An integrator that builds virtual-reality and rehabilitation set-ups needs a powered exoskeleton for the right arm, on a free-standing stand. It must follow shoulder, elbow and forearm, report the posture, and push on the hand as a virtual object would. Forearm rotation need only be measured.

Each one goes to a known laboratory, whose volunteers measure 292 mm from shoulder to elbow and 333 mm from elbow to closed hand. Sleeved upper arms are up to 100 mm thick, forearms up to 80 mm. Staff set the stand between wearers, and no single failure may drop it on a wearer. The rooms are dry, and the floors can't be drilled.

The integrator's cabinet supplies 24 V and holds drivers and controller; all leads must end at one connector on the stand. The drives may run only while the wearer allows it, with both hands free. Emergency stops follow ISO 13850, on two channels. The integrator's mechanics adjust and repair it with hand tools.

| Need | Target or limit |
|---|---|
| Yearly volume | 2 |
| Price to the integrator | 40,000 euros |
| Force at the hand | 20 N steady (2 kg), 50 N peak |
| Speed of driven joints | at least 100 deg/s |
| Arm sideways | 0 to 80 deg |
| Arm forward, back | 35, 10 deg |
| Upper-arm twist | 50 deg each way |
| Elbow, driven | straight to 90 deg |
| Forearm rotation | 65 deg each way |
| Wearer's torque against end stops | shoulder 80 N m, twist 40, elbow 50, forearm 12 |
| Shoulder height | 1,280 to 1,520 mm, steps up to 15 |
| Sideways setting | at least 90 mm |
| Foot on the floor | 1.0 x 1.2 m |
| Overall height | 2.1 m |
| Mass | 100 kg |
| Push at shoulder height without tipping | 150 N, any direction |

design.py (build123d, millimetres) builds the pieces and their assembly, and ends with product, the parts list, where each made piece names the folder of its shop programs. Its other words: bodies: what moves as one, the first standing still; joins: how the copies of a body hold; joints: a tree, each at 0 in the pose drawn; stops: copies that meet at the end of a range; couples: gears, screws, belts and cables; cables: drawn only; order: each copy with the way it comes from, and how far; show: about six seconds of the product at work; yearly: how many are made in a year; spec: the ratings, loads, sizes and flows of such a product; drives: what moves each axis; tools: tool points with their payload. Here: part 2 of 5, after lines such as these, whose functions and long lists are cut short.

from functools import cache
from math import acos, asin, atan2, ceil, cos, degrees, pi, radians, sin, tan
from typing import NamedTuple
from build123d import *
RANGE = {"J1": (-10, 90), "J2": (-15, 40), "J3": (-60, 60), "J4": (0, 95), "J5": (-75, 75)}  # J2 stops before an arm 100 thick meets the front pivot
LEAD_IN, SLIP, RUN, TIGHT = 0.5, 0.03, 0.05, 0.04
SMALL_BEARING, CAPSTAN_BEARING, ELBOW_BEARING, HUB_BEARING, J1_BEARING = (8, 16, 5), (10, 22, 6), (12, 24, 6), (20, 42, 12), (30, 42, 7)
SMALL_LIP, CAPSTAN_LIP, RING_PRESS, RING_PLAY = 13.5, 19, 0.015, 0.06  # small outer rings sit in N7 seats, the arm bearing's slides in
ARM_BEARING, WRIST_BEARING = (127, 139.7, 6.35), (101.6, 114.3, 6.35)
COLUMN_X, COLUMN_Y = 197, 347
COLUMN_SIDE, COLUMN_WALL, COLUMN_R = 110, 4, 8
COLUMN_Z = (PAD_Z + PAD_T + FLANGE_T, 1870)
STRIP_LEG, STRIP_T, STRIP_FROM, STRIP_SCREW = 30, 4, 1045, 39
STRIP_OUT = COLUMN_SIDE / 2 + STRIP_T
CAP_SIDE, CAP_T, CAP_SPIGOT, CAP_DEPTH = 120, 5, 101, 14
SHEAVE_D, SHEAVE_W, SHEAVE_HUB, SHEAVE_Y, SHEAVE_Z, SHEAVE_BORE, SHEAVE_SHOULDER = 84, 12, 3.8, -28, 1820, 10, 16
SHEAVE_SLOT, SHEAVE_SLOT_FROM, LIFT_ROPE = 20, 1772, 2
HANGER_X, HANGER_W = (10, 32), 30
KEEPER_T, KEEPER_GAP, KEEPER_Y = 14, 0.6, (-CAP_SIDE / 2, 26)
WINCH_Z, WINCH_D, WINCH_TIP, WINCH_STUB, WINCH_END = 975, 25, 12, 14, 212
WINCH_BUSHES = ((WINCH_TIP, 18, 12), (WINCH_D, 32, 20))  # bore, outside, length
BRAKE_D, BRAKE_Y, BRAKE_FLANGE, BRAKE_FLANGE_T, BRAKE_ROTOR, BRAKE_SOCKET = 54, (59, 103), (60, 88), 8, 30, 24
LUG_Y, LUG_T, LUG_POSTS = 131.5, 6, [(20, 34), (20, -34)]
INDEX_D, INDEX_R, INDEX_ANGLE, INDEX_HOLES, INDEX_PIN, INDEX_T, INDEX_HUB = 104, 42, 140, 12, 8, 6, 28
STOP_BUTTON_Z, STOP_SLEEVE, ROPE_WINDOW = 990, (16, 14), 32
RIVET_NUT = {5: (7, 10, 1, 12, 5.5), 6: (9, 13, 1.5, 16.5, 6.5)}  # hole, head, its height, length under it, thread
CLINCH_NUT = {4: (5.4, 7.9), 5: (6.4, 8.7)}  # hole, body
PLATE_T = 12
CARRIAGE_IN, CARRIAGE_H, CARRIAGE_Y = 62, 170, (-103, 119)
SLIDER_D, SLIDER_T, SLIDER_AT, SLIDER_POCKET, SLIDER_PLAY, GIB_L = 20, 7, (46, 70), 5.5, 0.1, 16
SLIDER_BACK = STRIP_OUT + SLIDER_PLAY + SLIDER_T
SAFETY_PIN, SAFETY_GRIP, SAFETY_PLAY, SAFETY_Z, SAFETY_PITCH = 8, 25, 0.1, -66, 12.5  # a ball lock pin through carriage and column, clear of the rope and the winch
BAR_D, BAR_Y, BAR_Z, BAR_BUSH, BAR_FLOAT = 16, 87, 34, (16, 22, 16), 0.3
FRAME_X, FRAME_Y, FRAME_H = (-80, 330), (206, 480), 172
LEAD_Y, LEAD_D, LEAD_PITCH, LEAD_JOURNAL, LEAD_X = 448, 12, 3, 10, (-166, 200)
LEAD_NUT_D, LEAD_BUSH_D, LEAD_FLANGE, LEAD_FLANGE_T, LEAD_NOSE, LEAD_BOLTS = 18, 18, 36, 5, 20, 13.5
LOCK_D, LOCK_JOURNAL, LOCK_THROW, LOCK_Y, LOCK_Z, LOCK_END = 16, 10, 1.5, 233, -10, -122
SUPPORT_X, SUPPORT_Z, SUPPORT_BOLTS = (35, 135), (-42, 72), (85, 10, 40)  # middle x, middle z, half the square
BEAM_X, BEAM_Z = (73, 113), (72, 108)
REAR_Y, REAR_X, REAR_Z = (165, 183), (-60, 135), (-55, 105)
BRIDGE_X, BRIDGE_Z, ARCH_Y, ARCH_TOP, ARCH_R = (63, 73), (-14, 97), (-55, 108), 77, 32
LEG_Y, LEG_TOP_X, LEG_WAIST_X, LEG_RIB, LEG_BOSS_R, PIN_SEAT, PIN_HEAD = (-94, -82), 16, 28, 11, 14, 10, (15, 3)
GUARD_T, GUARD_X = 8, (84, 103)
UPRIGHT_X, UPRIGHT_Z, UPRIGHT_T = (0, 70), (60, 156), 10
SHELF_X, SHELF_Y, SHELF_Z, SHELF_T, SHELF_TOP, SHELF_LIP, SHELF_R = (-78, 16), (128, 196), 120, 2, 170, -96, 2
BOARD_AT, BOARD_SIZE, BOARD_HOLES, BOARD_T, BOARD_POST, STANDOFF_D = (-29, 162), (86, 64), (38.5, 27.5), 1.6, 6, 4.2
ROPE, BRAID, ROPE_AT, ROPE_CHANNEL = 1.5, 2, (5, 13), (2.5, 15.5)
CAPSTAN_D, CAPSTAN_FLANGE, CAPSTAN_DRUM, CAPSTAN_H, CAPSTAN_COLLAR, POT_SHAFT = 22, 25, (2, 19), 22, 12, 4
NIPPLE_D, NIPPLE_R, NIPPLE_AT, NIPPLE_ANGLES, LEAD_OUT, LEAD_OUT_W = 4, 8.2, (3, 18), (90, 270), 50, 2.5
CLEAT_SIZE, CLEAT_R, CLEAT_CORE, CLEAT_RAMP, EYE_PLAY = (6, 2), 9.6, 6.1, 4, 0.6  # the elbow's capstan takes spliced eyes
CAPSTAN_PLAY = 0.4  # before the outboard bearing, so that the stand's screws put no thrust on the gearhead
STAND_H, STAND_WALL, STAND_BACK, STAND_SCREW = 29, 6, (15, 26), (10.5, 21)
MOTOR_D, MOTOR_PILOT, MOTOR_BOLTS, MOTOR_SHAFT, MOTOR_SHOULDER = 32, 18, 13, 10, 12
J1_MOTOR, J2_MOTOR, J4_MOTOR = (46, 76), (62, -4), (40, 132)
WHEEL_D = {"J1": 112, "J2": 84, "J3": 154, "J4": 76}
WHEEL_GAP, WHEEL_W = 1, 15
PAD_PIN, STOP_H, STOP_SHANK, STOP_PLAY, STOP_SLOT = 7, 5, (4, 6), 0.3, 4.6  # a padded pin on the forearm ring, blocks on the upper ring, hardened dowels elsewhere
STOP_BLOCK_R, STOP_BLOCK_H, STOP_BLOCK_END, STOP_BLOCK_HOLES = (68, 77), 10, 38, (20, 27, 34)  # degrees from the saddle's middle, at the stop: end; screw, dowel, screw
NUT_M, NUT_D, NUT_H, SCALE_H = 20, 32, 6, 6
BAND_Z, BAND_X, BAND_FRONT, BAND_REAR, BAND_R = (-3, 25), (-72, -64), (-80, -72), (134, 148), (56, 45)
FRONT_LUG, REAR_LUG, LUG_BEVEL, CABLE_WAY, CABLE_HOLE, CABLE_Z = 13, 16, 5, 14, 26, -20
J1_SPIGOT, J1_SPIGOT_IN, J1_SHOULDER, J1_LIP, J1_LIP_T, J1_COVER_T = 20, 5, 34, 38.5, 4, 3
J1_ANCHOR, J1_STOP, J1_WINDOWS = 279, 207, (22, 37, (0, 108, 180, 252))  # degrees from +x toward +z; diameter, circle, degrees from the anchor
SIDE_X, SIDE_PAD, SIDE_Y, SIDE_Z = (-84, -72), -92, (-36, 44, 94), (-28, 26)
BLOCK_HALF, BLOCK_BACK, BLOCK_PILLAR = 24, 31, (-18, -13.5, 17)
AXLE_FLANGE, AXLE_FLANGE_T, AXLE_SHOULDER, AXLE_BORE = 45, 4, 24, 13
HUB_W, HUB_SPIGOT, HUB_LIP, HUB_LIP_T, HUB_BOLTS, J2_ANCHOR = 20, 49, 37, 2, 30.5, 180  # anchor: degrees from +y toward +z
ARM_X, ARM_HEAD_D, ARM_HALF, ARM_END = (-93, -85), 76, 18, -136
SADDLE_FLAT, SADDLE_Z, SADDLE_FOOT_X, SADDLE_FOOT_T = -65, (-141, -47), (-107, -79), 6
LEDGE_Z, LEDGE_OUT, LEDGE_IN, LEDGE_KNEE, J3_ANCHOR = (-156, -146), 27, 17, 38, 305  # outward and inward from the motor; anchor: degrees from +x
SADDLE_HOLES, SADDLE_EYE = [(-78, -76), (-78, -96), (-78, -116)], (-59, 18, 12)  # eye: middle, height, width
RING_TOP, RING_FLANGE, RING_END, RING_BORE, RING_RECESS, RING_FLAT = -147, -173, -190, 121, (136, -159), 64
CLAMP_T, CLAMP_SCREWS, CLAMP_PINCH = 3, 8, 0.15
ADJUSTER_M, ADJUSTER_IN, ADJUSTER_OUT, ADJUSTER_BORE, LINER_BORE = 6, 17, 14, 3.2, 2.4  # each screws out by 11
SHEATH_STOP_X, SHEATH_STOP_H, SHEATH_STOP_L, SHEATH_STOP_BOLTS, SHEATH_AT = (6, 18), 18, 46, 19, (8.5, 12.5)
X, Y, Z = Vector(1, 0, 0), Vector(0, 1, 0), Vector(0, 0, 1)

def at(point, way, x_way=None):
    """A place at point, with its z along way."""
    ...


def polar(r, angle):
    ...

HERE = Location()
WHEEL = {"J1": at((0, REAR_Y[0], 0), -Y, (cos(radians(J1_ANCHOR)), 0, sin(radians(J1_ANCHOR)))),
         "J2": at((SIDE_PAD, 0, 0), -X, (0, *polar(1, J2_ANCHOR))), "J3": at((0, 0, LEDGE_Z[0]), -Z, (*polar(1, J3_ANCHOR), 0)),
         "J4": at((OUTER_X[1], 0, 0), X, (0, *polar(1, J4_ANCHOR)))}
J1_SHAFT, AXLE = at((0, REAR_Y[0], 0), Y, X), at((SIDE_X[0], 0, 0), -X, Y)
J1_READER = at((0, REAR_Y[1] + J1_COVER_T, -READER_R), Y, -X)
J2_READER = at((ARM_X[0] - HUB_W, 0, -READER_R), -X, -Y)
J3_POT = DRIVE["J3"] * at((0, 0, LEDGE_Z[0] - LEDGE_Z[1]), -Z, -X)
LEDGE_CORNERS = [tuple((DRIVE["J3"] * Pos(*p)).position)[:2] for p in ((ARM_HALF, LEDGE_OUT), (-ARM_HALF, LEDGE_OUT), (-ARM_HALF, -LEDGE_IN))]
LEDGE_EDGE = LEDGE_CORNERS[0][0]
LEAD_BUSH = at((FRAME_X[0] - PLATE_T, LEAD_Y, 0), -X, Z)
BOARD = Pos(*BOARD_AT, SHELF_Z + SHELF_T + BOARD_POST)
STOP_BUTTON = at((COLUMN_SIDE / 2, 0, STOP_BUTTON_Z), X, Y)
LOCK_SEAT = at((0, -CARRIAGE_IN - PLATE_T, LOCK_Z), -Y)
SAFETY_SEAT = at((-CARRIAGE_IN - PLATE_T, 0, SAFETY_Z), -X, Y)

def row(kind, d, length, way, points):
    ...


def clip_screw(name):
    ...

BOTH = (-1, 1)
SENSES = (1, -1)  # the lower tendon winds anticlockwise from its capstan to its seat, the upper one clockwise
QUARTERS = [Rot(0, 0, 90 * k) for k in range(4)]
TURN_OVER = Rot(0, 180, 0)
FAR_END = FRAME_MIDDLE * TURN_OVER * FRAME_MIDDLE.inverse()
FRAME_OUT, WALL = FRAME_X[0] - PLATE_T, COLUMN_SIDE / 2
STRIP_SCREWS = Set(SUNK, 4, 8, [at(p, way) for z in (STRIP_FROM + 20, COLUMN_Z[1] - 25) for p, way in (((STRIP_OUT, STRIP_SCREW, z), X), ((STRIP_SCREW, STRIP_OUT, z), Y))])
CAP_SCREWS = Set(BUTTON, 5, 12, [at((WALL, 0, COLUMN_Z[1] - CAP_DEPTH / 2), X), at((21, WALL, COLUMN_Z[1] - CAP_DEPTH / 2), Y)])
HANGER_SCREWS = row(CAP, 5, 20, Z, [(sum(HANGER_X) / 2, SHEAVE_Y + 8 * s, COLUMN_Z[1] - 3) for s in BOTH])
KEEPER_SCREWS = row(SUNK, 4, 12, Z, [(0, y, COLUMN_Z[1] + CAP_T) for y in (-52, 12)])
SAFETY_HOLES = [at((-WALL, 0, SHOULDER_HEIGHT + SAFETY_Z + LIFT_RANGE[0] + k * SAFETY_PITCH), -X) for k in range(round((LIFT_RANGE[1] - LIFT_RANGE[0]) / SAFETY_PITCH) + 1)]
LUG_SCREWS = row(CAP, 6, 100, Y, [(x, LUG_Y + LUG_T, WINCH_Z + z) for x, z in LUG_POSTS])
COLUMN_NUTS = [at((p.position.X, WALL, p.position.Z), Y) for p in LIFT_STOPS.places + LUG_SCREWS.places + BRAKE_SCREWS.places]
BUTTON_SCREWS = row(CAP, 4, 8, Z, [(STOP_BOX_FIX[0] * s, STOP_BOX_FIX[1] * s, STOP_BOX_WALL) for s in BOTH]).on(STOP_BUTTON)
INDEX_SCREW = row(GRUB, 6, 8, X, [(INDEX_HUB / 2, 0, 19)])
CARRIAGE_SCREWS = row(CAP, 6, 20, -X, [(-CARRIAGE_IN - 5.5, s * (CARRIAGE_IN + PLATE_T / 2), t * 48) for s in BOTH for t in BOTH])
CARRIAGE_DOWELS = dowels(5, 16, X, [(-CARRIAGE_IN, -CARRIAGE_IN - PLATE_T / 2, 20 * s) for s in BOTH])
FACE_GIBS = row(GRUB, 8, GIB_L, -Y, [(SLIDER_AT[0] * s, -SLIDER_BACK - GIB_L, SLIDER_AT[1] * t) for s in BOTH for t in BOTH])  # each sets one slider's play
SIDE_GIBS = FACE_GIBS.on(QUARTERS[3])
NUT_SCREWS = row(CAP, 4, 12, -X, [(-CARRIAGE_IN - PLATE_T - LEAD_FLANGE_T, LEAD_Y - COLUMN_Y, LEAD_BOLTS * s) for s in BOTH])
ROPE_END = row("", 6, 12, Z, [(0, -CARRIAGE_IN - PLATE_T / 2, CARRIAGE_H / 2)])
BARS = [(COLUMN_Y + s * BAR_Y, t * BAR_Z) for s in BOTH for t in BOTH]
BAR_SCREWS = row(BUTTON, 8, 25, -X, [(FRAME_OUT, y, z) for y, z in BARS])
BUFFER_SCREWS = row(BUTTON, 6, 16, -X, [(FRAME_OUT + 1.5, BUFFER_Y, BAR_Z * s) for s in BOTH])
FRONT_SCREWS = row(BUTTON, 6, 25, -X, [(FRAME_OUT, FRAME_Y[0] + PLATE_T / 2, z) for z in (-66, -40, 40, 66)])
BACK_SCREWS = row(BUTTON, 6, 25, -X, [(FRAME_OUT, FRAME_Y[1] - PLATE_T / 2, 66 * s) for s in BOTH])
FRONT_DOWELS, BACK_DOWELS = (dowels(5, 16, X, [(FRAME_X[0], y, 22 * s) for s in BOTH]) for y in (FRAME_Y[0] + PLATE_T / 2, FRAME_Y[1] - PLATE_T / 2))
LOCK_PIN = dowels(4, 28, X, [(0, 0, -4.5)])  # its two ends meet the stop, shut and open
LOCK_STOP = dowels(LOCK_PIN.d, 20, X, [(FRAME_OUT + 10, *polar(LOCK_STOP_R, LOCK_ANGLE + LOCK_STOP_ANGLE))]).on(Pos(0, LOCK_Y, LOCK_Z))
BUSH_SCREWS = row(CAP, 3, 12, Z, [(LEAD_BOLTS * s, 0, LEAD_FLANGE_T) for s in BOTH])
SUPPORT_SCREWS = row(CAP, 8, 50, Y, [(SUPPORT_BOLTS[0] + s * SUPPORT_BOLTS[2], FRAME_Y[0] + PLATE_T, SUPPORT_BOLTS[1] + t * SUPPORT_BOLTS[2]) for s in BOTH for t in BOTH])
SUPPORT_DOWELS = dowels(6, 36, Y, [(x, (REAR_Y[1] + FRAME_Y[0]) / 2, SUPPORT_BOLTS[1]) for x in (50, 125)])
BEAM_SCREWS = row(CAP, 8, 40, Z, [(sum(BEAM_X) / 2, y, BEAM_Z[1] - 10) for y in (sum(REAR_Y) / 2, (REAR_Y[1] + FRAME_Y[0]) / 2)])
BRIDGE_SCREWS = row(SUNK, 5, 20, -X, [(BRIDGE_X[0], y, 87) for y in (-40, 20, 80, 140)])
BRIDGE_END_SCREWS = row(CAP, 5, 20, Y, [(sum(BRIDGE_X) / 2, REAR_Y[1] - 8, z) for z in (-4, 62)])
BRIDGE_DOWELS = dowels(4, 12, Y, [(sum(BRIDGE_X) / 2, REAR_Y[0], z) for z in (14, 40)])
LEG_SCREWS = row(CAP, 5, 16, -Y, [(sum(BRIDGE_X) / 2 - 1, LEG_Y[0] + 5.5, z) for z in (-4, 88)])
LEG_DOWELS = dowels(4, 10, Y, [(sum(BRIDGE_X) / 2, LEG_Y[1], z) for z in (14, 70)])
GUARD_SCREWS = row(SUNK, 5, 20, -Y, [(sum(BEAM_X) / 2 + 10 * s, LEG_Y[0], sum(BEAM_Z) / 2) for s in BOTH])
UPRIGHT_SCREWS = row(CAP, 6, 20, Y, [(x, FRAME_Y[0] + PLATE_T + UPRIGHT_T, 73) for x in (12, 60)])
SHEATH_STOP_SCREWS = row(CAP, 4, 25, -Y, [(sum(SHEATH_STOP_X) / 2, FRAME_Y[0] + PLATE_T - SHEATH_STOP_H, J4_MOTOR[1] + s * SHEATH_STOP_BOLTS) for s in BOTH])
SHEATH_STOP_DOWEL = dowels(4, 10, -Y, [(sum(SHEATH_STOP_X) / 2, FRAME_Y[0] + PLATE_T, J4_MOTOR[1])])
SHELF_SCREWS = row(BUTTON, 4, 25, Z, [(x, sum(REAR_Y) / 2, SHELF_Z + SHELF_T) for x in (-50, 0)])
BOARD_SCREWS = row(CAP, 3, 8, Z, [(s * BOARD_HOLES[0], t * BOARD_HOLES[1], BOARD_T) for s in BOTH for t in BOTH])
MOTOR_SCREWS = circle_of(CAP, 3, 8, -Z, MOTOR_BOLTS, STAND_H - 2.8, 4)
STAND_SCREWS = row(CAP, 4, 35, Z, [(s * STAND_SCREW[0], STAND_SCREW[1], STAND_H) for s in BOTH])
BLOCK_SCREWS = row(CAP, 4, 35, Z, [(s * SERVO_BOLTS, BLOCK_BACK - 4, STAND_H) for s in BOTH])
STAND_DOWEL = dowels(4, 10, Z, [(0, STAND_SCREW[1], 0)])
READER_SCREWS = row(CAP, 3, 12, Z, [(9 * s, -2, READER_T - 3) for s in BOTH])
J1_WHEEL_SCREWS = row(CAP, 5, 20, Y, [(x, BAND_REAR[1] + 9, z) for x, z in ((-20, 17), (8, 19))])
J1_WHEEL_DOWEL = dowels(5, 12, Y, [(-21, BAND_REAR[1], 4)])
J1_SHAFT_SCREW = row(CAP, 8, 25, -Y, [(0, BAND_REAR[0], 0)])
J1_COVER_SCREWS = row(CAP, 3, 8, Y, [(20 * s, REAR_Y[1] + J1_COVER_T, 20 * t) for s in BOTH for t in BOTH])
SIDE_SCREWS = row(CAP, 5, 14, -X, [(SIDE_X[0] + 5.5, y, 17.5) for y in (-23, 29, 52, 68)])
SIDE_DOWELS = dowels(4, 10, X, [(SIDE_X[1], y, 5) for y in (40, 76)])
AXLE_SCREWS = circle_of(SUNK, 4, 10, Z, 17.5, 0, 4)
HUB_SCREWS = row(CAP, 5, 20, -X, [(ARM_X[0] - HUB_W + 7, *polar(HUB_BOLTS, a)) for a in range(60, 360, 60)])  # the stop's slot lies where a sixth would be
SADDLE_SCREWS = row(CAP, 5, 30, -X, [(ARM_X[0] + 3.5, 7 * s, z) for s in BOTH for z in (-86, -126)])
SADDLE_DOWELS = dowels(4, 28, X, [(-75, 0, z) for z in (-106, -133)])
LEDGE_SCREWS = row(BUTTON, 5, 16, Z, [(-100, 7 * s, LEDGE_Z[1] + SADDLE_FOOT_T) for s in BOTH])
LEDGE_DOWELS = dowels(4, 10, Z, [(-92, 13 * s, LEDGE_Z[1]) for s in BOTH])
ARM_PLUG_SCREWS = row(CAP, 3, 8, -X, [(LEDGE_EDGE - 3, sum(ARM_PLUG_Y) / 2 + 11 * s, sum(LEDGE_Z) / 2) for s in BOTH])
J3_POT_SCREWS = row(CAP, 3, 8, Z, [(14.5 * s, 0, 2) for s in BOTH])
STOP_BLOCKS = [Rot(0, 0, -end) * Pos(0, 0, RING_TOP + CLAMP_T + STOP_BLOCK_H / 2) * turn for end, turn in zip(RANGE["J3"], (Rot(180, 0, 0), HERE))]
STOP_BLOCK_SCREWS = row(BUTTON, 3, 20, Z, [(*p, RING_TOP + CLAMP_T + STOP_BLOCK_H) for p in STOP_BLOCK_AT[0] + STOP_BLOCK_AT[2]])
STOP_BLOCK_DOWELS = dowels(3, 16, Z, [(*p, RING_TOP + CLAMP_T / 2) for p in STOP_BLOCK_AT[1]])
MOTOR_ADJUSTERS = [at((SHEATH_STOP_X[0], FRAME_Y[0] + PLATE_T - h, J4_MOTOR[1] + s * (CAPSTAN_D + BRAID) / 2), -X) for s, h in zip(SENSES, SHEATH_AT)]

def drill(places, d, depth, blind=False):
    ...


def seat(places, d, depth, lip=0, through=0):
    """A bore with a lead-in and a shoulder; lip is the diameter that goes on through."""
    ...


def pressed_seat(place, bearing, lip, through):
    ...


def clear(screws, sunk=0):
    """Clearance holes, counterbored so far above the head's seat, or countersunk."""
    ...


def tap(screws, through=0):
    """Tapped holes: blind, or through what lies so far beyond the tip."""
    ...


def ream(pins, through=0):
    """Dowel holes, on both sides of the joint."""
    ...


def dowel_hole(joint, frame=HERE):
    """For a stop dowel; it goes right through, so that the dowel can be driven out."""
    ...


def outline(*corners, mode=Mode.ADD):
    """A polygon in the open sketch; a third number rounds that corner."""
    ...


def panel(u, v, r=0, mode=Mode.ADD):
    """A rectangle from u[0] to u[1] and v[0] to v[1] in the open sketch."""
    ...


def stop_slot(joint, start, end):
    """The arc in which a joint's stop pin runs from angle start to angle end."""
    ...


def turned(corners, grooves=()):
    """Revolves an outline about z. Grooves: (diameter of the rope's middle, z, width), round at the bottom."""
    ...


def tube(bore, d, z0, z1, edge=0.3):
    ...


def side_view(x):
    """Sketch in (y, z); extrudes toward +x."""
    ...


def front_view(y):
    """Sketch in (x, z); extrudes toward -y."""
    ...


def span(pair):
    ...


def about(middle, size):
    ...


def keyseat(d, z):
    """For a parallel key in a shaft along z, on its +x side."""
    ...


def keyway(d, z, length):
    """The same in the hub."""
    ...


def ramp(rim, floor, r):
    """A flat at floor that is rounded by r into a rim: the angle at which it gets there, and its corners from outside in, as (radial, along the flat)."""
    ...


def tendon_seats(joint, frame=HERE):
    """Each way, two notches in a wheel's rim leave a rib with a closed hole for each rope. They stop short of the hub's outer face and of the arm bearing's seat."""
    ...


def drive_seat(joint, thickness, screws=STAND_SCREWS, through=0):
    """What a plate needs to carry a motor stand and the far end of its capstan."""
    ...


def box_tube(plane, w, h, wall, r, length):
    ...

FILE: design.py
def make_column():
    with BuildPart() as column:
        box_tube(Plane.XY.offset(COLUMN_Z[0]), COLUMN_SIDE, COLUMN_SIDE, COLUMN_WALL, COLUMN_R, span(COLUMN_Z))
        with BuildSketch(front_view(-WALL + 2 * COLUMN_WALL)):
            panel(about(0, SHEAVE_SLOT), (SHEAVE_SLOT_FROM, COLUMN_Z[1] + SHEAVE_SLOT), 8)
        extrude(amount=3 * COLUMN_WALL, mode=Mode.SUBTRACT)  # the sheave stands out of this slot
        for s, bush in zip(BOTH, WINCH_BUSHES):
            seat([at((0, s * WALL, WINCH_Z), Y * s)], bush[1], 2 * COLUMN_WALL)
        for screws in (STRIP_SCREWS.on(*QUARTERS), BUTTON_SCREWS, clip_screw("column top"), clip_screw("column foot")):
            tap(screws, through=1)
        drill(COLUMN_NUTS, RIVET_NUT[6][0], 2 * COLUMN_WALL)
        drill([STOP_BUTTON], ROPE_WINDOW, 2 * COLUMN_WALL)  # behind the stop button, to thread the rope into the winch
        drill(SAFETY_HOLES, SAFETY_PIN + SAFETY_PLAY, 2 * COLUMN_WALL)
        clear(CAP_SCREWS)
    return column.part


def make_corner_strip():
    inside, toe = STRIP_OUT - STRIP_T, STRIP_OUT - STRIP_LEG
    with BuildPart() as strip:
        with BuildSketch(Plane.XY.offset(STRIP_FROM)):
            outline((STRIP_OUT, STRIP_OUT), (toe, STRIP_OUT), (toe, inside), (inside, inside), (inside, toe), (STRIP_OUT, toe))
        extrude(amount=COLUMN_Z[1] - STRIP_FROM)
        clear(STRIP_SCREWS)
    return strip.part


def make_column_cap():
    with BuildPart() as cap:
        with BuildSketch(Plane.XY.offset(COLUMN_Z[1])):
            RectangleRounded(CAP_SIDE, CAP_SIDE, 3)
        extrude(amount=CAP_T)
        with BuildSketch(Plane.XY.offset(COLUMN_Z[1])):  # spigot
            RectangleRounded(CAP_SPIGOT + 0.6, CAP_SPIGOT + 0.6, 6)
            panel((-42, 8), (-CAP_SPIGOT, 42), 7, Mode.SUBTRACT)
        extrude(amount=-CAP_DEPTH)
        clear(HANGER_SCREWS, sunk=8)
        clear(KEEPER_SCREWS)
        tap(CAP_SCREWS)
    return cap.part


SHEAVE_AXLE = at((HANGER_X[0], SHEAVE_Y, SHEAVE_Z), -X)


def make_sheave_hanger():
    top, low = COLUMN_Z[1] - CAP_DEPTH, SHEAVE_Z - HANGER_W / 2
    y0, y1 = about(SHEAVE_Y, HANGER_W)
    with BuildPart() as hanger:
        with BuildSketch(side_view(HANGER_X[0])):
            outline((y0, top), (y0, low, 10), (y1, low, 10), (y1, top))
        extrude(amount=span(HANGER_X))
        tap(HANGER_SCREWS)
        drill([SHEAVE_AXLE], 8, span(HANGER_X))
    return hanger.part


def make_rope_keeper():
    """It lies so close over the sheave's rim that a slack rope can't leave the groove."""
    with BuildPart() as keeper:
        with BuildSketch(side_view(-KEEPER_T / 2)):
            outline((KEEPER_Y[0], COLUMN_Z[1]), (KEEPER_Y[0], SHEAVE_Z + 32), (SHEAVE_Y, SHEAVE_Z), (KEEPER_Y[1], SHEAVE_Z, 6), (KEEPER_Y[1], COLUMN_Z[1]))
            with Locations((SHEAVE_Y, SHEAVE_Z)):
                Circle(SHEAVE_D / 2 + KEEPER_GAP, mode=Mode.SUBTRACT)
        extrude(amount=KEEPER_T)
        tap(KEEPER_SCREWS)
    return keeper.part


SHEAVE_GROOVE, SHEAVE_L = SHEAVE_HUB + SHEAVE_W / 2, SHEAVE_HUB + SHEAVE_W
SHEAVE = [(SHEAVE_BORE, 0, LEAD_IN), (24, 0, LEAD_IN), (24, SHEAVE_HUB), (SHEAVE_D, SHEAVE_HUB, 1), (SHEAVE_D, SHEAVE_GROOVE - 3), (SHEAVE_D - 6, SHEAVE_GROOVE - 1.1),
          (SHEAVE_D - 6, SHEAVE_GROOVE + 1.1), (SHEAVE_D, SHEAVE_GROOVE + 3), (SHEAVE_D, SHEAVE_L, 1), (SHEAVE_BORE, SHEAVE_L, LEAD_IN)]


def make_sheave():
    with BuildPart() as sheave:
        turned(SHEAVE)
    return sheave.part


WINCH_SHOULDER = WALL + BRAKE_Y[0]
WINCH_NECK = WINCH_BUSHES[0][2] - (WINCH_BUSHES[0][1] - WINCH_TIP) / 2 + 0.3  # just behind the front bush
WINCH_SHAFT = [(0, -3), (WINCH_TIP - RUN, -3, 1), (WINCH_TIP - RUN, WINCH_NECK), (WINCH_D - RUN, WINCH_NECK, 1), (WINCH_D - RUN, WINCH_SHOULDER, LEAD_IN),
               (WINCH_STUB - SLIP, WINCH_SHOULDER), (WINCH_STUB - SLIP, WINCH_SHOULDER + BRAKE_SOCKET - 1, 1), (0, WINCH_SHOULDER + BRAKE_SOCKET - 1)]
WINCH_KEY, WINCH_FLAT = WINCH_SHOULDER + BRAKE_SOCKET / 2, WINCH_STUB / 2 - 1


def make_winch_shaft():
    with BuildPart() as shaft:
        turned(WINCH_SHAFT)
        keyseat(WINCH_STUB, WINCH_KEY)  # it hangs on the load brake by this key
        drill([at((WINCH_D / 2, 0, 45), X)], LIFT_ROPE + 0.5, WINCH_D)  # the rope's end is swaged behind this hole
    return shaft.part


def make_index_lug():
    px, pz = polar(INDEX_R, INDEX_ANGLE)
    with BuildPart() as lug:
        with BuildSketch(front_view(LUG_Y + LUG_T)):
            with Locations((0, WINCH_Z)):
                outline((px - 26, pz, 9), (6, pz + 36, 8), (34, pz + 14, 8), (34, -46, 10), (6, -46, 10), (-14, -2, 12))
        extrude(amount=LUG_T)
        drill([at((0, LUG_Y, WINCH_Z), -Y)], WINCH_STUB + 0.5, LUG_T)
        drill([at((px, LUG_Y, WINCH_Z + pz), -Y)], INDEX_PIN + 0.2, LUG_T)
        clear(LUG_SCREWS)
    return lug.part


INDEX_DISC = [(WINCH_STUB, 0, LEAD_IN), (INDEX_HUB, 0, LEAD_IN), (INDEX_HUB, 7), (INDEX_D, 7, LEAD_IN), (INDEX_D, 7 + INDEX_T, LEAD_IN), (INDEX_HUB, 7 + INDEX_T),
              (INDEX_HUB, 25, LEAD_IN), (WINCH_STUB, 25, LEAD_IN)]


def make_index_disc():
    with BuildPart() as disc:
        turned(INDEX_DISC)
        drill([Pos(*polar(INDEX_R, k * 360 / INDEX_HOLES), 7 + INDEX_T) for k in range(INDEX_HOLES)], INDEX_PIN + 0.2, INDEX_T)
        tap(INDEX_SCREW, through=2)
    return disc.part


# ================================================================ lift carriage and cross frame
SLIDER = [(0, 0), (SLIDER_D + RUN, 0, LEAD_IN), (SLIDER_D + RUN, SLIDER_T, 1), (0, SLIDER_T)]  # a push fit in its pocket; its bevel leads it on to the strip


def slider_pockets(gibs):
    seat([p * at((0, 0, CARRIAGE_IN - SLIDER_BACK - gibs.length), -Z) for p in gibs.places], SLIDER_D, SLIDER_POCKET)
    tap(gibs, through=1)


def make_slider():
    with BuildPart() as slider:
        turned(SLIDER)
    return slider.part


CARRIAGE_OUT = -CARRIAGE_IN - PLATE_T
SIDE_PINS, FACE_PINS = CARRIAGE_DOWELS.on(HERE, Rot(180, 0, 0)), CARRIAGE_DOWELS.on(HERE, TURN_OVER)
BAR_BUSHES = [at((CARRIAGE_OUT, y - COLUMN_Y, z), -X) for y, z in BARS]


def make_carriage_side():
    with BuildPart() as side:
        with BuildSketch(side_view(CARRIAGE_OUT)):
            panel(CARRIAGE_Y, about(0, CARRIAGE_H), 6)
        extrude(amount=PLATE_T)
        slider_pockets(SIDE_GIBS)
        seat(BAR_BUSHES, BAR_BUSH[1], PLATE_T)
        seat([at((CARRIAGE_OUT, LEAD_Y - COLUMN_Y, 0), -X)], LEAD_NUT_D, PLATE_T)
        drill([SAFETY_SEAT], SAFETY_PIN + SAFETY_PLAY, PLATE_T)
        clear(CARRIAGE_SCREWS, sunk=PLATE_T)
        ream(SIDE_PINS, through=4)
        tap(NUT_SCREWS, through=6)
    return side.part


def make_carriage_face():
    with BuildPart() as face:
        with BuildSketch(front_view(-CARRIAGE_IN)):
            panel(about(0, 2 * CARRIAGE_IN), about(0, CARRIAGE_H))
        extrude(amount=PLATE_T)
        slider_pockets(FACE_GIBS)
        tap(CARRIAGE_SCREWS.on(HERE, TURN_OVER))
        ream(FACE_PINS)
        tap(ROPE_END)
        drill([LOCK_SEAT], 6, PLATE_T)  # M6, for the lock's pad
    return face.part


def make_frame_end():
    with BuildPart() as end:
        with BuildSketch(side_view(FRAME_OUT)):
            outline((FRAME_Y[0], -FRAME_H / 2), (FRAME_Y[1] + 4, -FRAME_H / 2, 14), (FRAME_Y[1] + 4, FRAME_H / 2, 14), (FRAME_Y[0], FRAME_H / 2))
        extrude(amount=PLATE_T)
        seat([at((FRAME_X[0], y, z), X) for y, z in BARS], BAR_D + BAR_FLOAT, 3)  # the carriage lines the guide bars up before their screws clamp them
        seat([at((FRAME_X[0], LOCK_Y, LOCK_Z * s), X) for s in BOTH], LOCK_JOURNAL, PLATE_T)  # two, so that the plate serves at either end
        seat([LEAD_BUSH], LEAD_BUSH_D, PLATE_T)
        for screws in (BAR_SCREWS, FRONT_SCREWS, BACK_SCREWS):
            clear(screws)
        for pins in (FRONT_DOWELS, BACK_DOWELS, LOCK_STOP):
            ream(pins, through=4)
        clear(BUFFER_SCREWS, sunk=2)
        tap(BUSH_SCREWS.on(LEAD_BUSH), through=6)
    return end.part


def make_frame_front():
    with BuildPart() as front:
        with BuildSketch(front_view(FRAME_Y[0] + PLATE_T)):
            panel(FRAME_X, about(0, FRAME_H))
        extrude(amount=PLATE_T)
        tap(FRONT_SCREWS.on(HERE, FAR_END))
        ream(FRONT_DOWELS.on(HERE, FAR_END))
        clear(SUPPORT_SCREWS)  # four M8 on an 80 square, two 6 dowels
        ream(SUPPORT_DOWELS, through=8)
        tap(UPRIGHT_SCREWS, through=3)
    return front.part


def make_frame_back():
    with BuildPart() as back:
        with BuildSketch(front_view(FRAME_Y[1])):
            panel(FRAME_X, about(0, FRAME_H))
            for s in BOTH:
                panel(about(sum(FRAME_X) / 2 + 95 * s, 160), about(0, 110), 20, Mode.SUBTRACT)
        extrude(amount=PLATE_T)
        tap(BACK_SCREWS.on(HERE, FAR_END))
        ream(BACK_DOWELS.on(HERE, FAR_END))
    return back.part


LEAD_SCREW_BUSH = [(LEAD_JOURNAL, -PLATE_T - 0.3, LEAD_IN), (LEAD_BUSH_D - SLIP, -PLATE_T - 0.3, LEAD_IN), (LEAD_BUSH_D - SLIP, 0), (LEAD_FLANGE, 0, LEAD_IN),
                   (LEAD_FLANGE, LEAD_FLANGE_T, LEAD_IN), (LEAD_NOSE, LEAD_FLANGE_T), (LEAD_NOSE, LEAD_NOSE, 1), (LEAD_JOURNAL, LEAD_NOSE, LEAD_IN)]


def make_lead_screw_bush():
    with BuildPart() as bush:
        turned(LEAD_SCREW_BUSH)
        clear(BUSH_SCREWS)
    return bush.part


LOCK_CAM = (-span(FRAME_X) + 0.3, -0.3)
LOCK_BAR = [(0, -span(FRAME_X) - PLATE_T), (LOCK_JOURNAL - RUN, -span(FRAME_X) - PLATE_T, LEAD_IN), (LOCK_JOURNAL - RUN, FRAME_X[0] - LOCK_END, LEAD_IN), (0, FRAME_X[0] - LOCK_END)]
WHEEL_FLAT, HANDWHEEL_HUB = LOCK_JOURNAL / 2 - 1, 22


def make_lock_bar():
    """Turned by the front handwheel, its eccentric body presses the carriage's urethane pad in by 1.5, with 400 to 700 N along the slide, and rests on a stop past its centre."""
    with BuildPart() as bar:
        turned(LOCK_BAR)
        with BuildSketch(Plane.XY.offset(LOCK_CAM[0])):
            with Locations((LOCK_THROW, 0)):
                Circle(LOCK_D / 2)
        extrude(amount=span(LOCK_CAM))
        with BuildSketch(side_view(WHEEL_FLAT)):
            panel(about(0, LOCK_D), (FRAME_X[0] - LOCK_END - HANDWHEEL_HUB + 2, FRAME_X[0] - LOCK_END + 1))
        extrude(amount=2, mode=Mode.SUBTRACT)
        ream(LOCK_PIN)
    return bar.part


# ================================================================ fixed shoulder
def make_support_block():
    with BuildPart() as block:
        with BuildSketch(front_view(FRAME_Y[0])):
            panel(SUPPORT_X, SUPPORT_Z, 4)
            panel((62, 112), (-24, 40), 10, Mode.SUBTRACT)
        extrude(amount=FRAME_Y[0] - REAR_Y[1])
        clear(SUPPORT_SCREWS)
        ream(SUPPORT_DOWELS)
        tap(BEAM_SCREWS)
    return block.part


J1_SEAT = at((0, REAR_Y[1], 0), Y)


def make_rear_plate():
    with BuildPart() as plate:
        with BuildSketch(front_view(REAR_Y[1])):
            outline((REAR_X[0], REAR_Z[0], 30), (REAR_X[1], REAR_Z[0], 4), (REAR_X[1], BEAM_Z[0], 4), (BEAM_X[0] - 7, BEAM_Z[0], 3.5), (BEAM_X[0] - 7, REAR_Z[1], 4), (REAR_X[0], REAR_Z[1], 4))
        extrude(amount=span(REAR_Y))
        with BuildSketch(front_view(REAR_Y[0])):
            stop_slot("J1", J1_STOP - RANGE["J1"][1], J1_STOP - RANGE["J1"][0])
        extrude(amount=-STOP_SLOT, mode=Mode.SUBTRACT)
        seat([J1_SEAT], J1_BEARING[1], 2 * J1_BEARING[2], J1_LIP, span(REAR_Y))
        drive_seat("J1", span(REAR_Y))
        tap(SUPPORT_SCREWS, through=4)
        clear(BRIDGE_END_SCREWS, sunk=span(REAR_Y))
        for screws in (BEAM_SCREWS, SHELF_SCREWS, J1_COVER_SCREWS, READER_SCREWS.on(J1_READER)):
            tap(screws)
        ream(SUPPORT_DOWELS)
        ream(BRIDGE_DOWELS)
    return plate.part


def make_beam():
    with BuildPart() as beam:
        with BuildSketch(side_view(BEAM_X[0])):
            panel((LEG_Y[0] + GUARD_T, FRAME_Y[0]), BEAM_Z)
        extrude(amount=span(BEAM_X))
        clear(BEAM_SCREWS, sunk=span(BEAM_Z))
        tap(BRIDGE_SCREWS)
        tap(GUARD_SCREWS)
    return beam.part


def make_guard():
    with BuildPart() as guard:
        with BuildSketch(front_view(LEG_Y[0] + GUARD_T)):
            outline((BEAM_X[0], BRIDGE_Z[0]), (GUARD_X[0], BRIDGE_Z[0], 4), (GUARD_X[1], BEAM_Z[0], 4), (BEAM_X[1], BEAM_Z[0], 2), (BEAM_X[1], BEAM_Z[1]), (BEAM_X[0], BEAM_Z[1]))
        extrude(amount=GUARD_T)
        clear(GUARD_SCREWS)
    return guard.part


def make_bridge():
    with BuildPart() as bridge:
        with BuildSketch(side_view(BRIDGE_X[0])):
            outline((LEG_Y[1], BRIDGE_Z[0]), (ARCH_Y[0], BRIDGE_Z[0], 4), (ARCH_Y[0], ARCH_TOP, ARCH_R), (ARCH_Y[1], ARCH_TOP, ARCH_R), (ARCH_Y[1], BRIDGE_Z[0], 4),
                    (REAR_Y[0], BRIDGE_Z[0]), (REAR_Y[0], BRIDGE_Z[1]), (LEG_Y[1], BRIDGE_Z[1]))
        extrude(amount=span(BRIDGE_X))
        clear(BRIDGE_SCREWS)
        tap(BRIDGE_END_SCREWS)
        tap(LEG_SCREWS)
        ream(BRIDGE_DOWELS)
        ream(LEG_DOWELS)
    return bridge.part


FRONT_PIVOT = at((0, LEG_Y[0], 0), -Y)


def make_front_leg():
    with BuildPart() as leg:
        with BuildSketch(front_view(LEG_Y[1])):
            outline((-LEG_BOSS_R, BRIDGE_Z[0], 13), (BRIDGE_X[1], BRIDGE_Z[0], 3), (BRIDGE_X[1], BRIDGE_Z[1]), (LEG_TOP_X, BRIDGE_Z[1], 3), (LEG_TOP_X, 70, 3),
                    (LEG_WAIST_X, 54, 30), (LEG_WAIST_X, LEG_BOSS_R, 22), (-LEG_BOSS_R, LEG_BOSS_R, 13))
        extrude(amount=span(LEG_Y))
        with BuildSketch(front_view(LEG_Y[0])):  # lightening pockets, and the curved rib along the hollow edge
            panel((46, 58), (52, 90), 5)
            panel((44, 58), (-6, 40), 5)
            outline((0, LEG_BOSS_R + 4), (LEG_WAIST_X + LEG_RIB, LEG_BOSS_R + 4, 18), (LEG_WAIST_X + LEG_RIB, 58, 36), (LEG_TOP_X - 4, 84), (0, 84))
        extrude(amount=-3, mode=Mode.SUBTRACT)
        seat([FRONT_PIVOT], PIN_SEAT, span(LEG_Y))
        clear(LEG_SCREWS, sunk=span(LEG_Y))
        ream(LEG_DOWELS)
    return leg.part


FRONT_PIN_END = LEG_Y[0] - BAND_FRONT[0] - SMALL_BEARING[2] - 1
FRONT_PIN = [(0, FRONT_PIN_END), (SMALL_BEARING[0], FRONT_PIN_END, LEAD_IN), (SMALL_BEARING[0], LEG_Y[0] - BAND_FRONT[0]), (PIN_SEAT + TIGHT, LEG_Y[0] - BAND_FRONT[0], 0.3),
             (PIN_SEAT + TIGHT, 0), (PIN_HEAD[0], 0, 0.3), (PIN_HEAD[0], PIN_HEAD[1], 1), (0, PIN_HEAD[1])]


def make_front_pin():
    with BuildPart() as pin:
        turned(FRONT_PIN)
    return pin.part


def make_motor_upright():
    with BuildPart() as upright:
        with BuildSketch(front_view(FRAME_Y[0] + PLATE_T + UPRIGHT_T)):
            panel(UPRIGHT_X, UPRIGHT_Z, 8)
        extrude(amount=UPRIGHT_T)
        drive_seat("J4", UPRIGHT_T, through=5)
        clear(UPRIGHT_SCREWS)
        tap(SHEATH_STOP_SCREWS, through=3)
        ream(SHEATH_STOP_DOWEL)
    return upright.part


def make_sheath_stop():
    """The dowel takes the sheaths' thrust; the screws stand outside the adjusters, so that one sheath alone can't turn the block."""
    with BuildPart() as stop:
        with BuildSketch(front_view(FRAME_Y[0] + PLATE_T)):
            panel(SHEATH_STOP_X, about(J4_MOTOR[1], SHEATH_STOP_L))
        extrude(amount=SHEATH_STOP_H)
        drill(MOTOR_ADJUSTERS, ADJUSTER_M, span(SHEATH_STOP_X))
        clear(SHEATH_STOP_SCREWS)
        ream(SHEATH_STOP_DOWEL)
    return stop.part


SHELF_NUTS = {screw.d: screw.places[0].position for screw in map(clip_screw, ("trunks", "gimbal"))}


def make_shelf():
    x0, z0 = SHELF_X[0], SHELF_Z
    with BuildPart() as shelf:
        with BuildSketch(front_view(SHELF_Y[1])):
            outline((SHELF_X[1], z0), (SHELF_X[1], z0 + SHELF_T), (x0 + SHELF_T, z0 + SHELF_T, SHELF_R), (x0 + SHELF_T, SHELF_TOP, SHELF_R + SHELF_T), (SHELF_LIP, SHELF_TOP),
                    (SHELF_LIP, SHELF_TOP - SHELF_T), (x0, SHELF_TOP - SHELF_T, SHELF_R), (x0, z0, SHELF_R + SHELF_T))
        extrude(amount=span(SHELF_Y))
        for d, p in SHELF_NUTS.items():  # the lip carries the cables' clips
            drill([Pos(p.X, p.Y, SHELF_TOP)], CLINCH_NUT[d][0], SHELF_T)
        clear(SHELF_SCREWS)
        drill(BOARD_SCREWS.on(BOARD).places, STANDOFF_D, 2 * BOARD_POST)  # for self-clinching standoffs
    return shelf.part


def make_junction_board():
    with BuildPart() as board:
        with BuildSketch():
            Rectangle(*BOARD_SIZE)
        extrude(amount=BOARD_T)
        drill(BOARD_SCREWS.places, 3.2, BOARD_T)
    return board.part


# ================================================================ pieces that all four drives share
CAPSTAN = [(MOTOR_SHAFT, CAPSTAN_PLAY, 0.3), (CAPSTAN_COLLAR, CAPSTAN_PLAY), (CAPSTAN_COLLAR, WHEEL_GAP), (CAPSTAN_FLANGE, WHEEL_GAP), (CAPSTAN_FLANGE, CAPSTAN_DRUM[0]),
           (CAPSTAN_D, CAPSTAN_DRUM[0]), (CAPSTAN_D, CAPSTAN_DRUM[1]), (CAPSTAN_FLANGE, CAPSTAN_DRUM[1]), (CAPSTAN_FLANGE, CAPSTAN_H, LEAD_IN), (MOTOR_SHAFT, CAPSTAN_H, 0.3)]

def make_capstan():
    """Keyed, with end play between the shaft's shoulder and the outboard bearing. The two tendons wind toward each other from its ends, so that one takes the room that the other leaves."""
    with BuildPart() as capstan:
        turned(CAPSTAN)
        keyway(MOTOR_SHAFT, 0, CAPSTAN_H)
        for s, z in zip(SENSES, NIPPLE_AT):  # each nipple drops into a pocket, from which a curved slot leads its rope on to the drum
            with BuildSketch(Plane.XY.offset(z + s * NIPPLE_D / 2)):
                for a in NIPPLE_ANGLES:
                    SlotArc(Edge.make_tangent_arc(polar((CAPSTAN_D + BRAID) / 2, a + s * LEAD_OUT), polar(1, a + s * (LEAD_OUT - 90)), polar(NIPPLE_R, a)), LEAD_OUT_W)
                    with Locations(polar(NIPPLE_R, a)):
                        Circle(NIPPLE_D / 2 + 0.1)
            extrude(amount=-s * 2 * NIPPLE_D, mode=Mode.SUBTRACT)
    return capstan.part


CLEAT_OUT, CLEAT_RECESS = ramp(CAPSTAN_D / 2 + 0.1, CLEAT_CORE, CLEAT_RAMP)


def make_elbow_capstan():
    """The same drum for the braid, which no swage holds: at each end a cleat stands in a recess, and takes a spliced eye."""
    side = [*CLEAT_RECESS[::-1], (CAPSTAN_FLANGE, CLEAT_RECESS[0][1])]
    with BuildPart() as capstan:
        turned(CAPSTAN)
        keyway(MOTOR_SHAFT, 0, CAPSTAN_H)
        for s, z in zip(SENSES, NIPPLE_AT):
            with BuildSketch(Plane.XY.offset(z + s * BRAID / 2)):
                outline(*((-u, way * t, *rounded) for way in BOTH for u, t, *rounded in side[::way]))
                with Locations((-CLEAT_R, 0)):
                    SlotOverall(*CLEAT_SIZE, rotation=90, mode=Mode.SUBTRACT)
            extrude(amount=-s * 2 * NIPPLE_D, mode=Mode.SUBTRACT)
    return capstan.part


def motor_face(screws):
    seat([Pos(0, 0, STAND_H)], MOTOR_PILOT, STAND_WALL)
    clear(MOTOR_SCREWS, sunk=STAND_WALL - 2.8)
    clear(screws)
    ream(STAND_DOWEL)


def make_motor_stand():
    half = MOTOR_D / 2 + 0.5
    with BuildPart() as stand:
        with BuildSketch(Plane.XY.offset(STAND_H)):
            outline((-half, -half, 9), (half, -half, 9), (half, STAND_BACK[1], 3), (-half, STAND_BACK[1], 3))
        extrude(amount=-STAND_H)
        with BuildSketch():
            panel(about(0, 2 * MOTOR_D), (-MOTOR_D, STAND_BACK[0]))
        extrude(amount=STAND_H - STAND_WALL, mode=Mode.SUBTRACT)
        motor_face(STAND_SCREWS)
    return stand.part


def make_servo_block():
    with BuildPart() as block:
        with BuildSketch(Plane.XY.offset(STAND_H)):
            panel(about(0, 2 * BLOCK_HALF), (BLOCK_PILLAR[0], BLOCK_BACK), 2)
        extrude(amount=-STAND_H)
        with BuildSketch():
            panel(about(0, 4 * BLOCK_HALF), (-MOTOR_D, STAND_BACK[0]))
            panel(about(0, 2 * BLOCK_PILLAR[2]), BLOCK_PILLAR[:2], mode=Mode.SUBTRACT)
        extrude(amount=STAND_H - STAND_WALL, mode=Mode.SUBTRACT)
        motor_face(BLOCK_SCREWS)
    return block.part


def rope_channel(joint):
    """Corners of a wheel's rim. Its floor is plain, so that the ropes can follow their turns along the capstan."""
    d, (low, high) = WHEEL_D[joint], ROPE_CHANNEL
    return [(d, low), (d - ROPE, low), (d - ROPE, high), (d, high)]


# ================================================================ J1 and the gimbal band
J1_END = span(REAR_Y) + J1_COVER_T + SCALE_H
J1_SHAFT_TURNED = [(8, BAND_REAR[1] - J1_SPIGOT_IN - REAR_Y[0], LEAD_IN), (J1_SPIGOT - SLIP, BAND_REAR[1] - J1_SPIGOT_IN - REAR_Y[0], LEAD_IN), (J1_SPIGOT - SLIP, -WHEEL_GAP),
                   (J1_SHOULDER, -WHEEL_GAP, 0.3), (J1_SHOULDER, J1_LIP_T, 0.3), (J1_BEARING[0], J1_LIP_T), (J1_BEARING[0], span(REAR_Y) - CLAMP_PINCH, LEAD_IN), (NUT_M, span(REAR_Y) - CLAMP_PINCH),
                   (NUT_M, J1_END - 3), (NUT_M - 1.6, J1_END - 3), (NUT_M - 1.6, J1_END - 0.5), (NUT_M, J1_END - 0.5), (NUT_M, J1_END + NUT_H + 1, 0.8), (6.8, J1_END + NUT_H + 1), (6.8, 0), (8, 0)]


def make_j1_shaft():
    with BuildPart() as shaft:
        turned(J1_SHAFT_TURNED)
    return shaft.part


J1_WASHER = tube(NUT_M + 0.1, J1_SHOULDER, 0, J1_COVER_T)


def make_j1_washer():
    with BuildPart() as washer:
        turned(J1_WASHER)
    return washer.part


def make_j1_cover():
    with BuildPart() as cover:
        with BuildSketch(front_view(REAR_Y[1] + J1_COVER_T)):
            panel((-28, 28), (-50, 28), 8)
            Circle(J1_LIP / 2, mode=Mode.SUBTRACT)
        extrude(amount=J1_COVER_T)
        clear(J1_COVER_SCREWS)
        clear(READER_SCREWS.on(J1_READER))
    return cover.part


J1_WHEEL_W = REAR_Y[0] - BAND_REAR[1]
J1_WHEEL = [(J1_SPIGOT, WHEEL_GAP, LEAD_IN), (WHEEL_D["J1"], WHEEL_GAP, LEAD_IN), *rope_channel("J1"), (WHEEL_D["J1"], J1_WHEEL_W, LEAD_IN), (J1_SPIGOT, J1_WHEEL_W, LEAD_IN)]


def make_j1_wheel():
    d, r, angles = J1_WINDOWS
    with BuildPart() as wheel:
        turned(J1_WHEEL)
        drill([Pos(*polar(r, a), 2 * WHEEL_W) for a in angles], d, 2 * WHEEL_W)
        tendon_seats("J1")
        clear(J1_WHEEL_SCREWS.within(WHEEL["J1"]), sunk=WHEEL_W)
        ream(J1_WHEEL_DOWEL.within(WHEEL["J1"]), through=WHEEL_W)
        dowel_hole("J1", WHEEL["J1"])
    return wheel.part


BAND_BEARING = at((0, BAND_FRONT[0], 0), -Y)


def make_gimbal_band():
    wall = span(BAND_X)
    with BuildPart() as band:
        with BuildSketch(Plane.XY.offset(BAND_Z[0])):
            outline((FRONT_LUG, BAND_FRONT[0]), (FRONT_LUG, BAND_FRONT[1]), (BAND_X[1], BAND_FRONT[1], BAND_R[0] - wall), (BAND_X[1], BAND_REAR[0], BAND_R[1]), (REAR_LUG, BAND_REAR[0]),
                    (REAR_LUG, BAND_REAR[1]), (BAND_X[0], BAND_REAR[1], BAND_R[1]), (BAND_X[0], BAND_FRONT[0], BAND_R[0]))
        extrude(amount=span(BAND_Z))
        for half, y in ((FRONT_LUG, BAND_FRONT), (REAR_LUG, BAND_REAR)):  # the pivots' lugs
            with BuildSketch(front_view(y[1])):
                outline((-half, 0), (-half, -half, 8), (half, -half, 8), (half, 0))
            extrude(amount=span(y))
        fillet(band.edges().filter_by(Axis.Y).group_by(Axis.Z)[-1].sort_by_distance((FRONT_LUG, BAND_FRONT[0], BAND_Z[1]))[0], 10)
        with BuildSketch(side_view(0)):  # the front lug is bevelled toward the wearer's arm
            outline((BAND_FRONT[1], LUG_BEVEL - FRONT_LUG), (BAND_FRONT[1], -FRONT_LUG), (BAND_FRONT[1] - LUG_BEVEL, -FRONT_LUG))
        extrude(amount=FRONT_LUG, both=True, mode=Mode.SUBTRACT)
        with BuildSketch(side_view(BAND_X[0])):  # the arm's cable passes into the J2 axle
            Circle(CABLE_WAY / 2)
            panel(about(0, CABLE_WAY), (BAND_Z[0], 0))
        extrude(amount=wall, mode=Mode.SUBTRACT)
        pressed_seat(BAND_BEARING, SMALL_BEARING, SMALL_LIP, wall)
        seat([at((0, BAND_REAR[1], 0), Y)], J1_SPIGOT, J1_SPIGOT_IN + 0.5)
        clear(J1_SHAFT_SCREW)
        tap(J1_WHEEL_SCREWS, through=4)
        tap(SIDE_SCREWS, through=3)
        ream(J1_WHEEL_DOWEL, through=10)
        ream(SIDE_DOWELS, through=4)
    return band.part


EDGE_HOLES = row("", 3, 3, -Y, [(sum(SIDE_X) / 2, SIDE_Y[0], z) for z in (-20, 17.5)])


def make_side_plate():
    with BuildPart() as plate:
        with BuildSketch(side_view(SIDE_X[0])):
            panel(SIDE_Y[::2], SIDE_Z, 3)
        extrude(amount=span(SIDE_X))
        with BuildSketch(side_view(SIDE_PAD)):  # pad for the servo block
            outline((SIDE_Y[1], SIDE_Z[0]), (SIDE_Y[2], SIDE_Z[0], 3), (SIDE_Y[2], SIDE_Z[1], 3), (SIDE_Y[1], SIDE_Z[1]))
        extrude(amount=SIDE_X[0] - SIDE_PAD)
        seat([AXLE], AXLE_FLANGE, AXLE_FLANGE_T, CABLE_HOLE, span(SIDE_X))
        drive_seat("J2", SIDE_X[1] - SIDE_PAD, BLOCK_SCREWS)
        tap(AXLE_SCREWS.on(AXLE), through=3)
        tap(EDGE_HOLES)  # spare
        for name in ("side rear", "side front"):
            tap(clip_screw(name))
        clear(SIDE_SCREWS, sunk=20)
        ream(SIDE_DOWELS)
        dowel_hole("J2")
    return plate.part


# ================================================================ J2 and the upper arm
HUB_FIRST = SIDE_X[0] - ARM_X[1] + HUB_LIP_T
AXLE_END = HUB_FIRST + 2 * HUB_BEARING[2] + SCALE_H
J2_AXLE = [(AXLE_BORE, -AXLE_FLANGE_T, 1), (AXLE_FLANGE - SLIP, -AXLE_FLANGE_T, LEAD_IN), (AXLE_FLANGE - SLIP, 0), (AXLE_SHOULDER, 0), (AXLE_SHOULDER, HUB_FIRST), (NUT_M, HUB_FIRST),
           (NUT_M, AXLE_END - 3), (NUT_M - 1.6, AXLE_END - 3), (NUT_M - 1.6, AXLE_END - 0.5), (NUT_M, AXLE_END - 0.5), (NUT_M, AXLE_END + NUT_H + 1, 0.8), (AXLE_BORE, AXLE_END + NUT_H + 1, 1)]


def make_j2_axle():
    with BuildPart() as axle:
        turned(J2_AXLE)
        clear(AXLE_SCREWS)
    return axle.part


HUB_IN, HUB_OUT = SIDE_PAD - ARM_X[1] + HUB_LIP_T, WHEEL_GAP + HUB_W
J2_HUB = [(HUB_BEARING[1], HUB_IN + CLAMP_PINCH, LEAD_IN), (HUB_SPIGOT - SLIP, HUB_IN + CLAMP_PINCH, LEAD_IN), (HUB_SPIGOT - SLIP, WHEEL_GAP), (WHEEL_D["J2"], WHEEL_GAP, LEAD_IN), *rope_channel("J2"),
          (WHEEL_D["J2"], HUB_OUT, 1.5), (HUB_LIP, HUB_OUT, 0.3), (HUB_LIP, HUB_OUT - HUB_LIP_T), (HUB_BEARING[1], HUB_OUT - HUB_LIP_T)]


def make_j2_hub():
    """It runs on a matched pair of angular contact bearings, back to back: their rings are clamped solid, and their lines of contact lie 38 apart."""
    with BuildPart() as hub:
        turned(J2_HUB)
        tendon_seats("J2")
        clear(HUB_SCREWS.within(WHEEL["J2"]), sunk=HUB_W)
        tap(READER_SCREWS.on(J2_READER).within(WHEEL["J2"]))
    return hub.part


def make_arm_plate():
    with BuildPart() as plate:
        with BuildSketch(side_view(ARM_X[0])) as shape:
            Circle(ARM_HEAD_D / 2)
            outline((-ARM_HALF, 0), (-ARM_HALF, ARM_END, 3), (ARM_HALF, ARM_END, 3), (ARM_HALF, 0))
            fillet(shape.vertices().filter_by_position(Axis.Y, -ARM_HEAD_D / 2, -ARM_HALF), 10)
        extrude(amount=span(ARM_X))
        with BuildSketch(side_view(ARM_X[1])):
            stop_slot("J2", *RANGE["J2"])
        extrude(amount=-STOP_SLOT, mode=Mode.SUBTRACT)
        seat([at((ARM_X[0], 0, 0), -X)], HUB_SPIGOT, span(ARM_X) - HUB_LIP_T, HUB_LIP, span(ARM_X))
        tap(HUB_SCREWS, through=2)
        clear(SADDLE_SCREWS, sunk=span(ARM_X))
        ream(SADDLE_DOWELS, through=6)
    return plate.part


def make_saddle():
    foot = LEDGE_Z[1] + SADDLE_FOOT_T
    with BuildPart() as saddle:
        with BuildSketch(front_view(ARM_HALF)):
            outline((ARM_X[1], SADDLE_Z[1], 3), (SADDLE_FLAT, SADDLE_Z[1], 6), (SADDLE_FLAT, SADDLE_Z[0]), (SADDLE_FOOT_X[1], SADDLE_Z[0]),
                    (SADDLE_FOOT_X[1], LEDGE_Z[1]), (SADDLE_FOOT_X[0], LEDGE_Z[1]), (SADDLE_FOOT_X[0], foot), (ARM_X[1], foot, 4.2))
            with Locations(((ARM_X[1] + SADDLE_FLAT) / 2, SADDLE_EYE[0])):
                SlotOverall(*SADDLE_EYE[1:], rotation=90, mode=Mode.SUBTRACT)
        extrude(amount=2 * ARM_HALF)
        drill([at((x, -ARM_HALF, z), -Y) for x, z in SADDLE_HOLES], 7, 2 * ARM_HALF)
        clear(SADDLE_SCREWS)
        clear(LEDGE_SCREWS)
        ream(SADDLE_DOWELS)
        ream(LEDGE_DOWELS, through=1)
    return saddle.part


def make_motor_ledge():
    """It reaches from the saddle's foot round the ring to the J3 motor."""
    front, rear, inner = LEDGE_CORNERS
    with BuildPart() as ledge:
        with BuildSketch(Plane.XY.offset(LEDGE_Z[0])):
            outline((SADDLE_FOOT_X[1], -ARM_HALF), (LEDGE_EDGE, -ARM_HALF, 5), (*front, 3), (*rear, 3), (*inner, 8), (SADDLE_FOOT_X[1], LEDGE_KNEE, 40))
        extrude(amount=span(LEDGE_Z))
        drive_seat("J3", span(LEDGE_Z), through=5)
        tap(LEDGE_SCREWS, through=3)
        ream(LEDGE_DOWELS, through=5)
        tap(J3_POT_SCREWS.on(J3_POT), through=5)
        tap(ARM_PLUG_SCREWS)
    return ledge.part


def make_stop_block():
    """Its end meets the saddle's side flat, on 9 x 7. Turned over, it serves at the other end of the twist."""
    with BuildPart() as block:
        with BuildSketch():
            Circle(STOP_BLOCK_R[1])
            Circle(STOP_BLOCK_R[0], mode=Mode.SUBTRACT)
            end = polar(2 * STOP_BLOCK_R[1], 180 - STOP_BLOCK_END)
            outline((-ARM_HALF / tan(radians(STOP_BLOCK_END)), ARM_HALF), end, (end[0], ARM_HALF), mode=Mode.INTERSECT)
        extrude(amount=STOP_BLOCK_H / 2, both=True)
        clear(STOP_BLOCK_SCREWS.within(STOP_BLOCKS[1]))
        ream(STOP_BLOCK_DOWELS.within(STOP_BLOCKS[1]), through=4)
    return block.part


SLEEVE_END = RING_TOP - ARM_BEARING[2] + CLAMP_PINCH
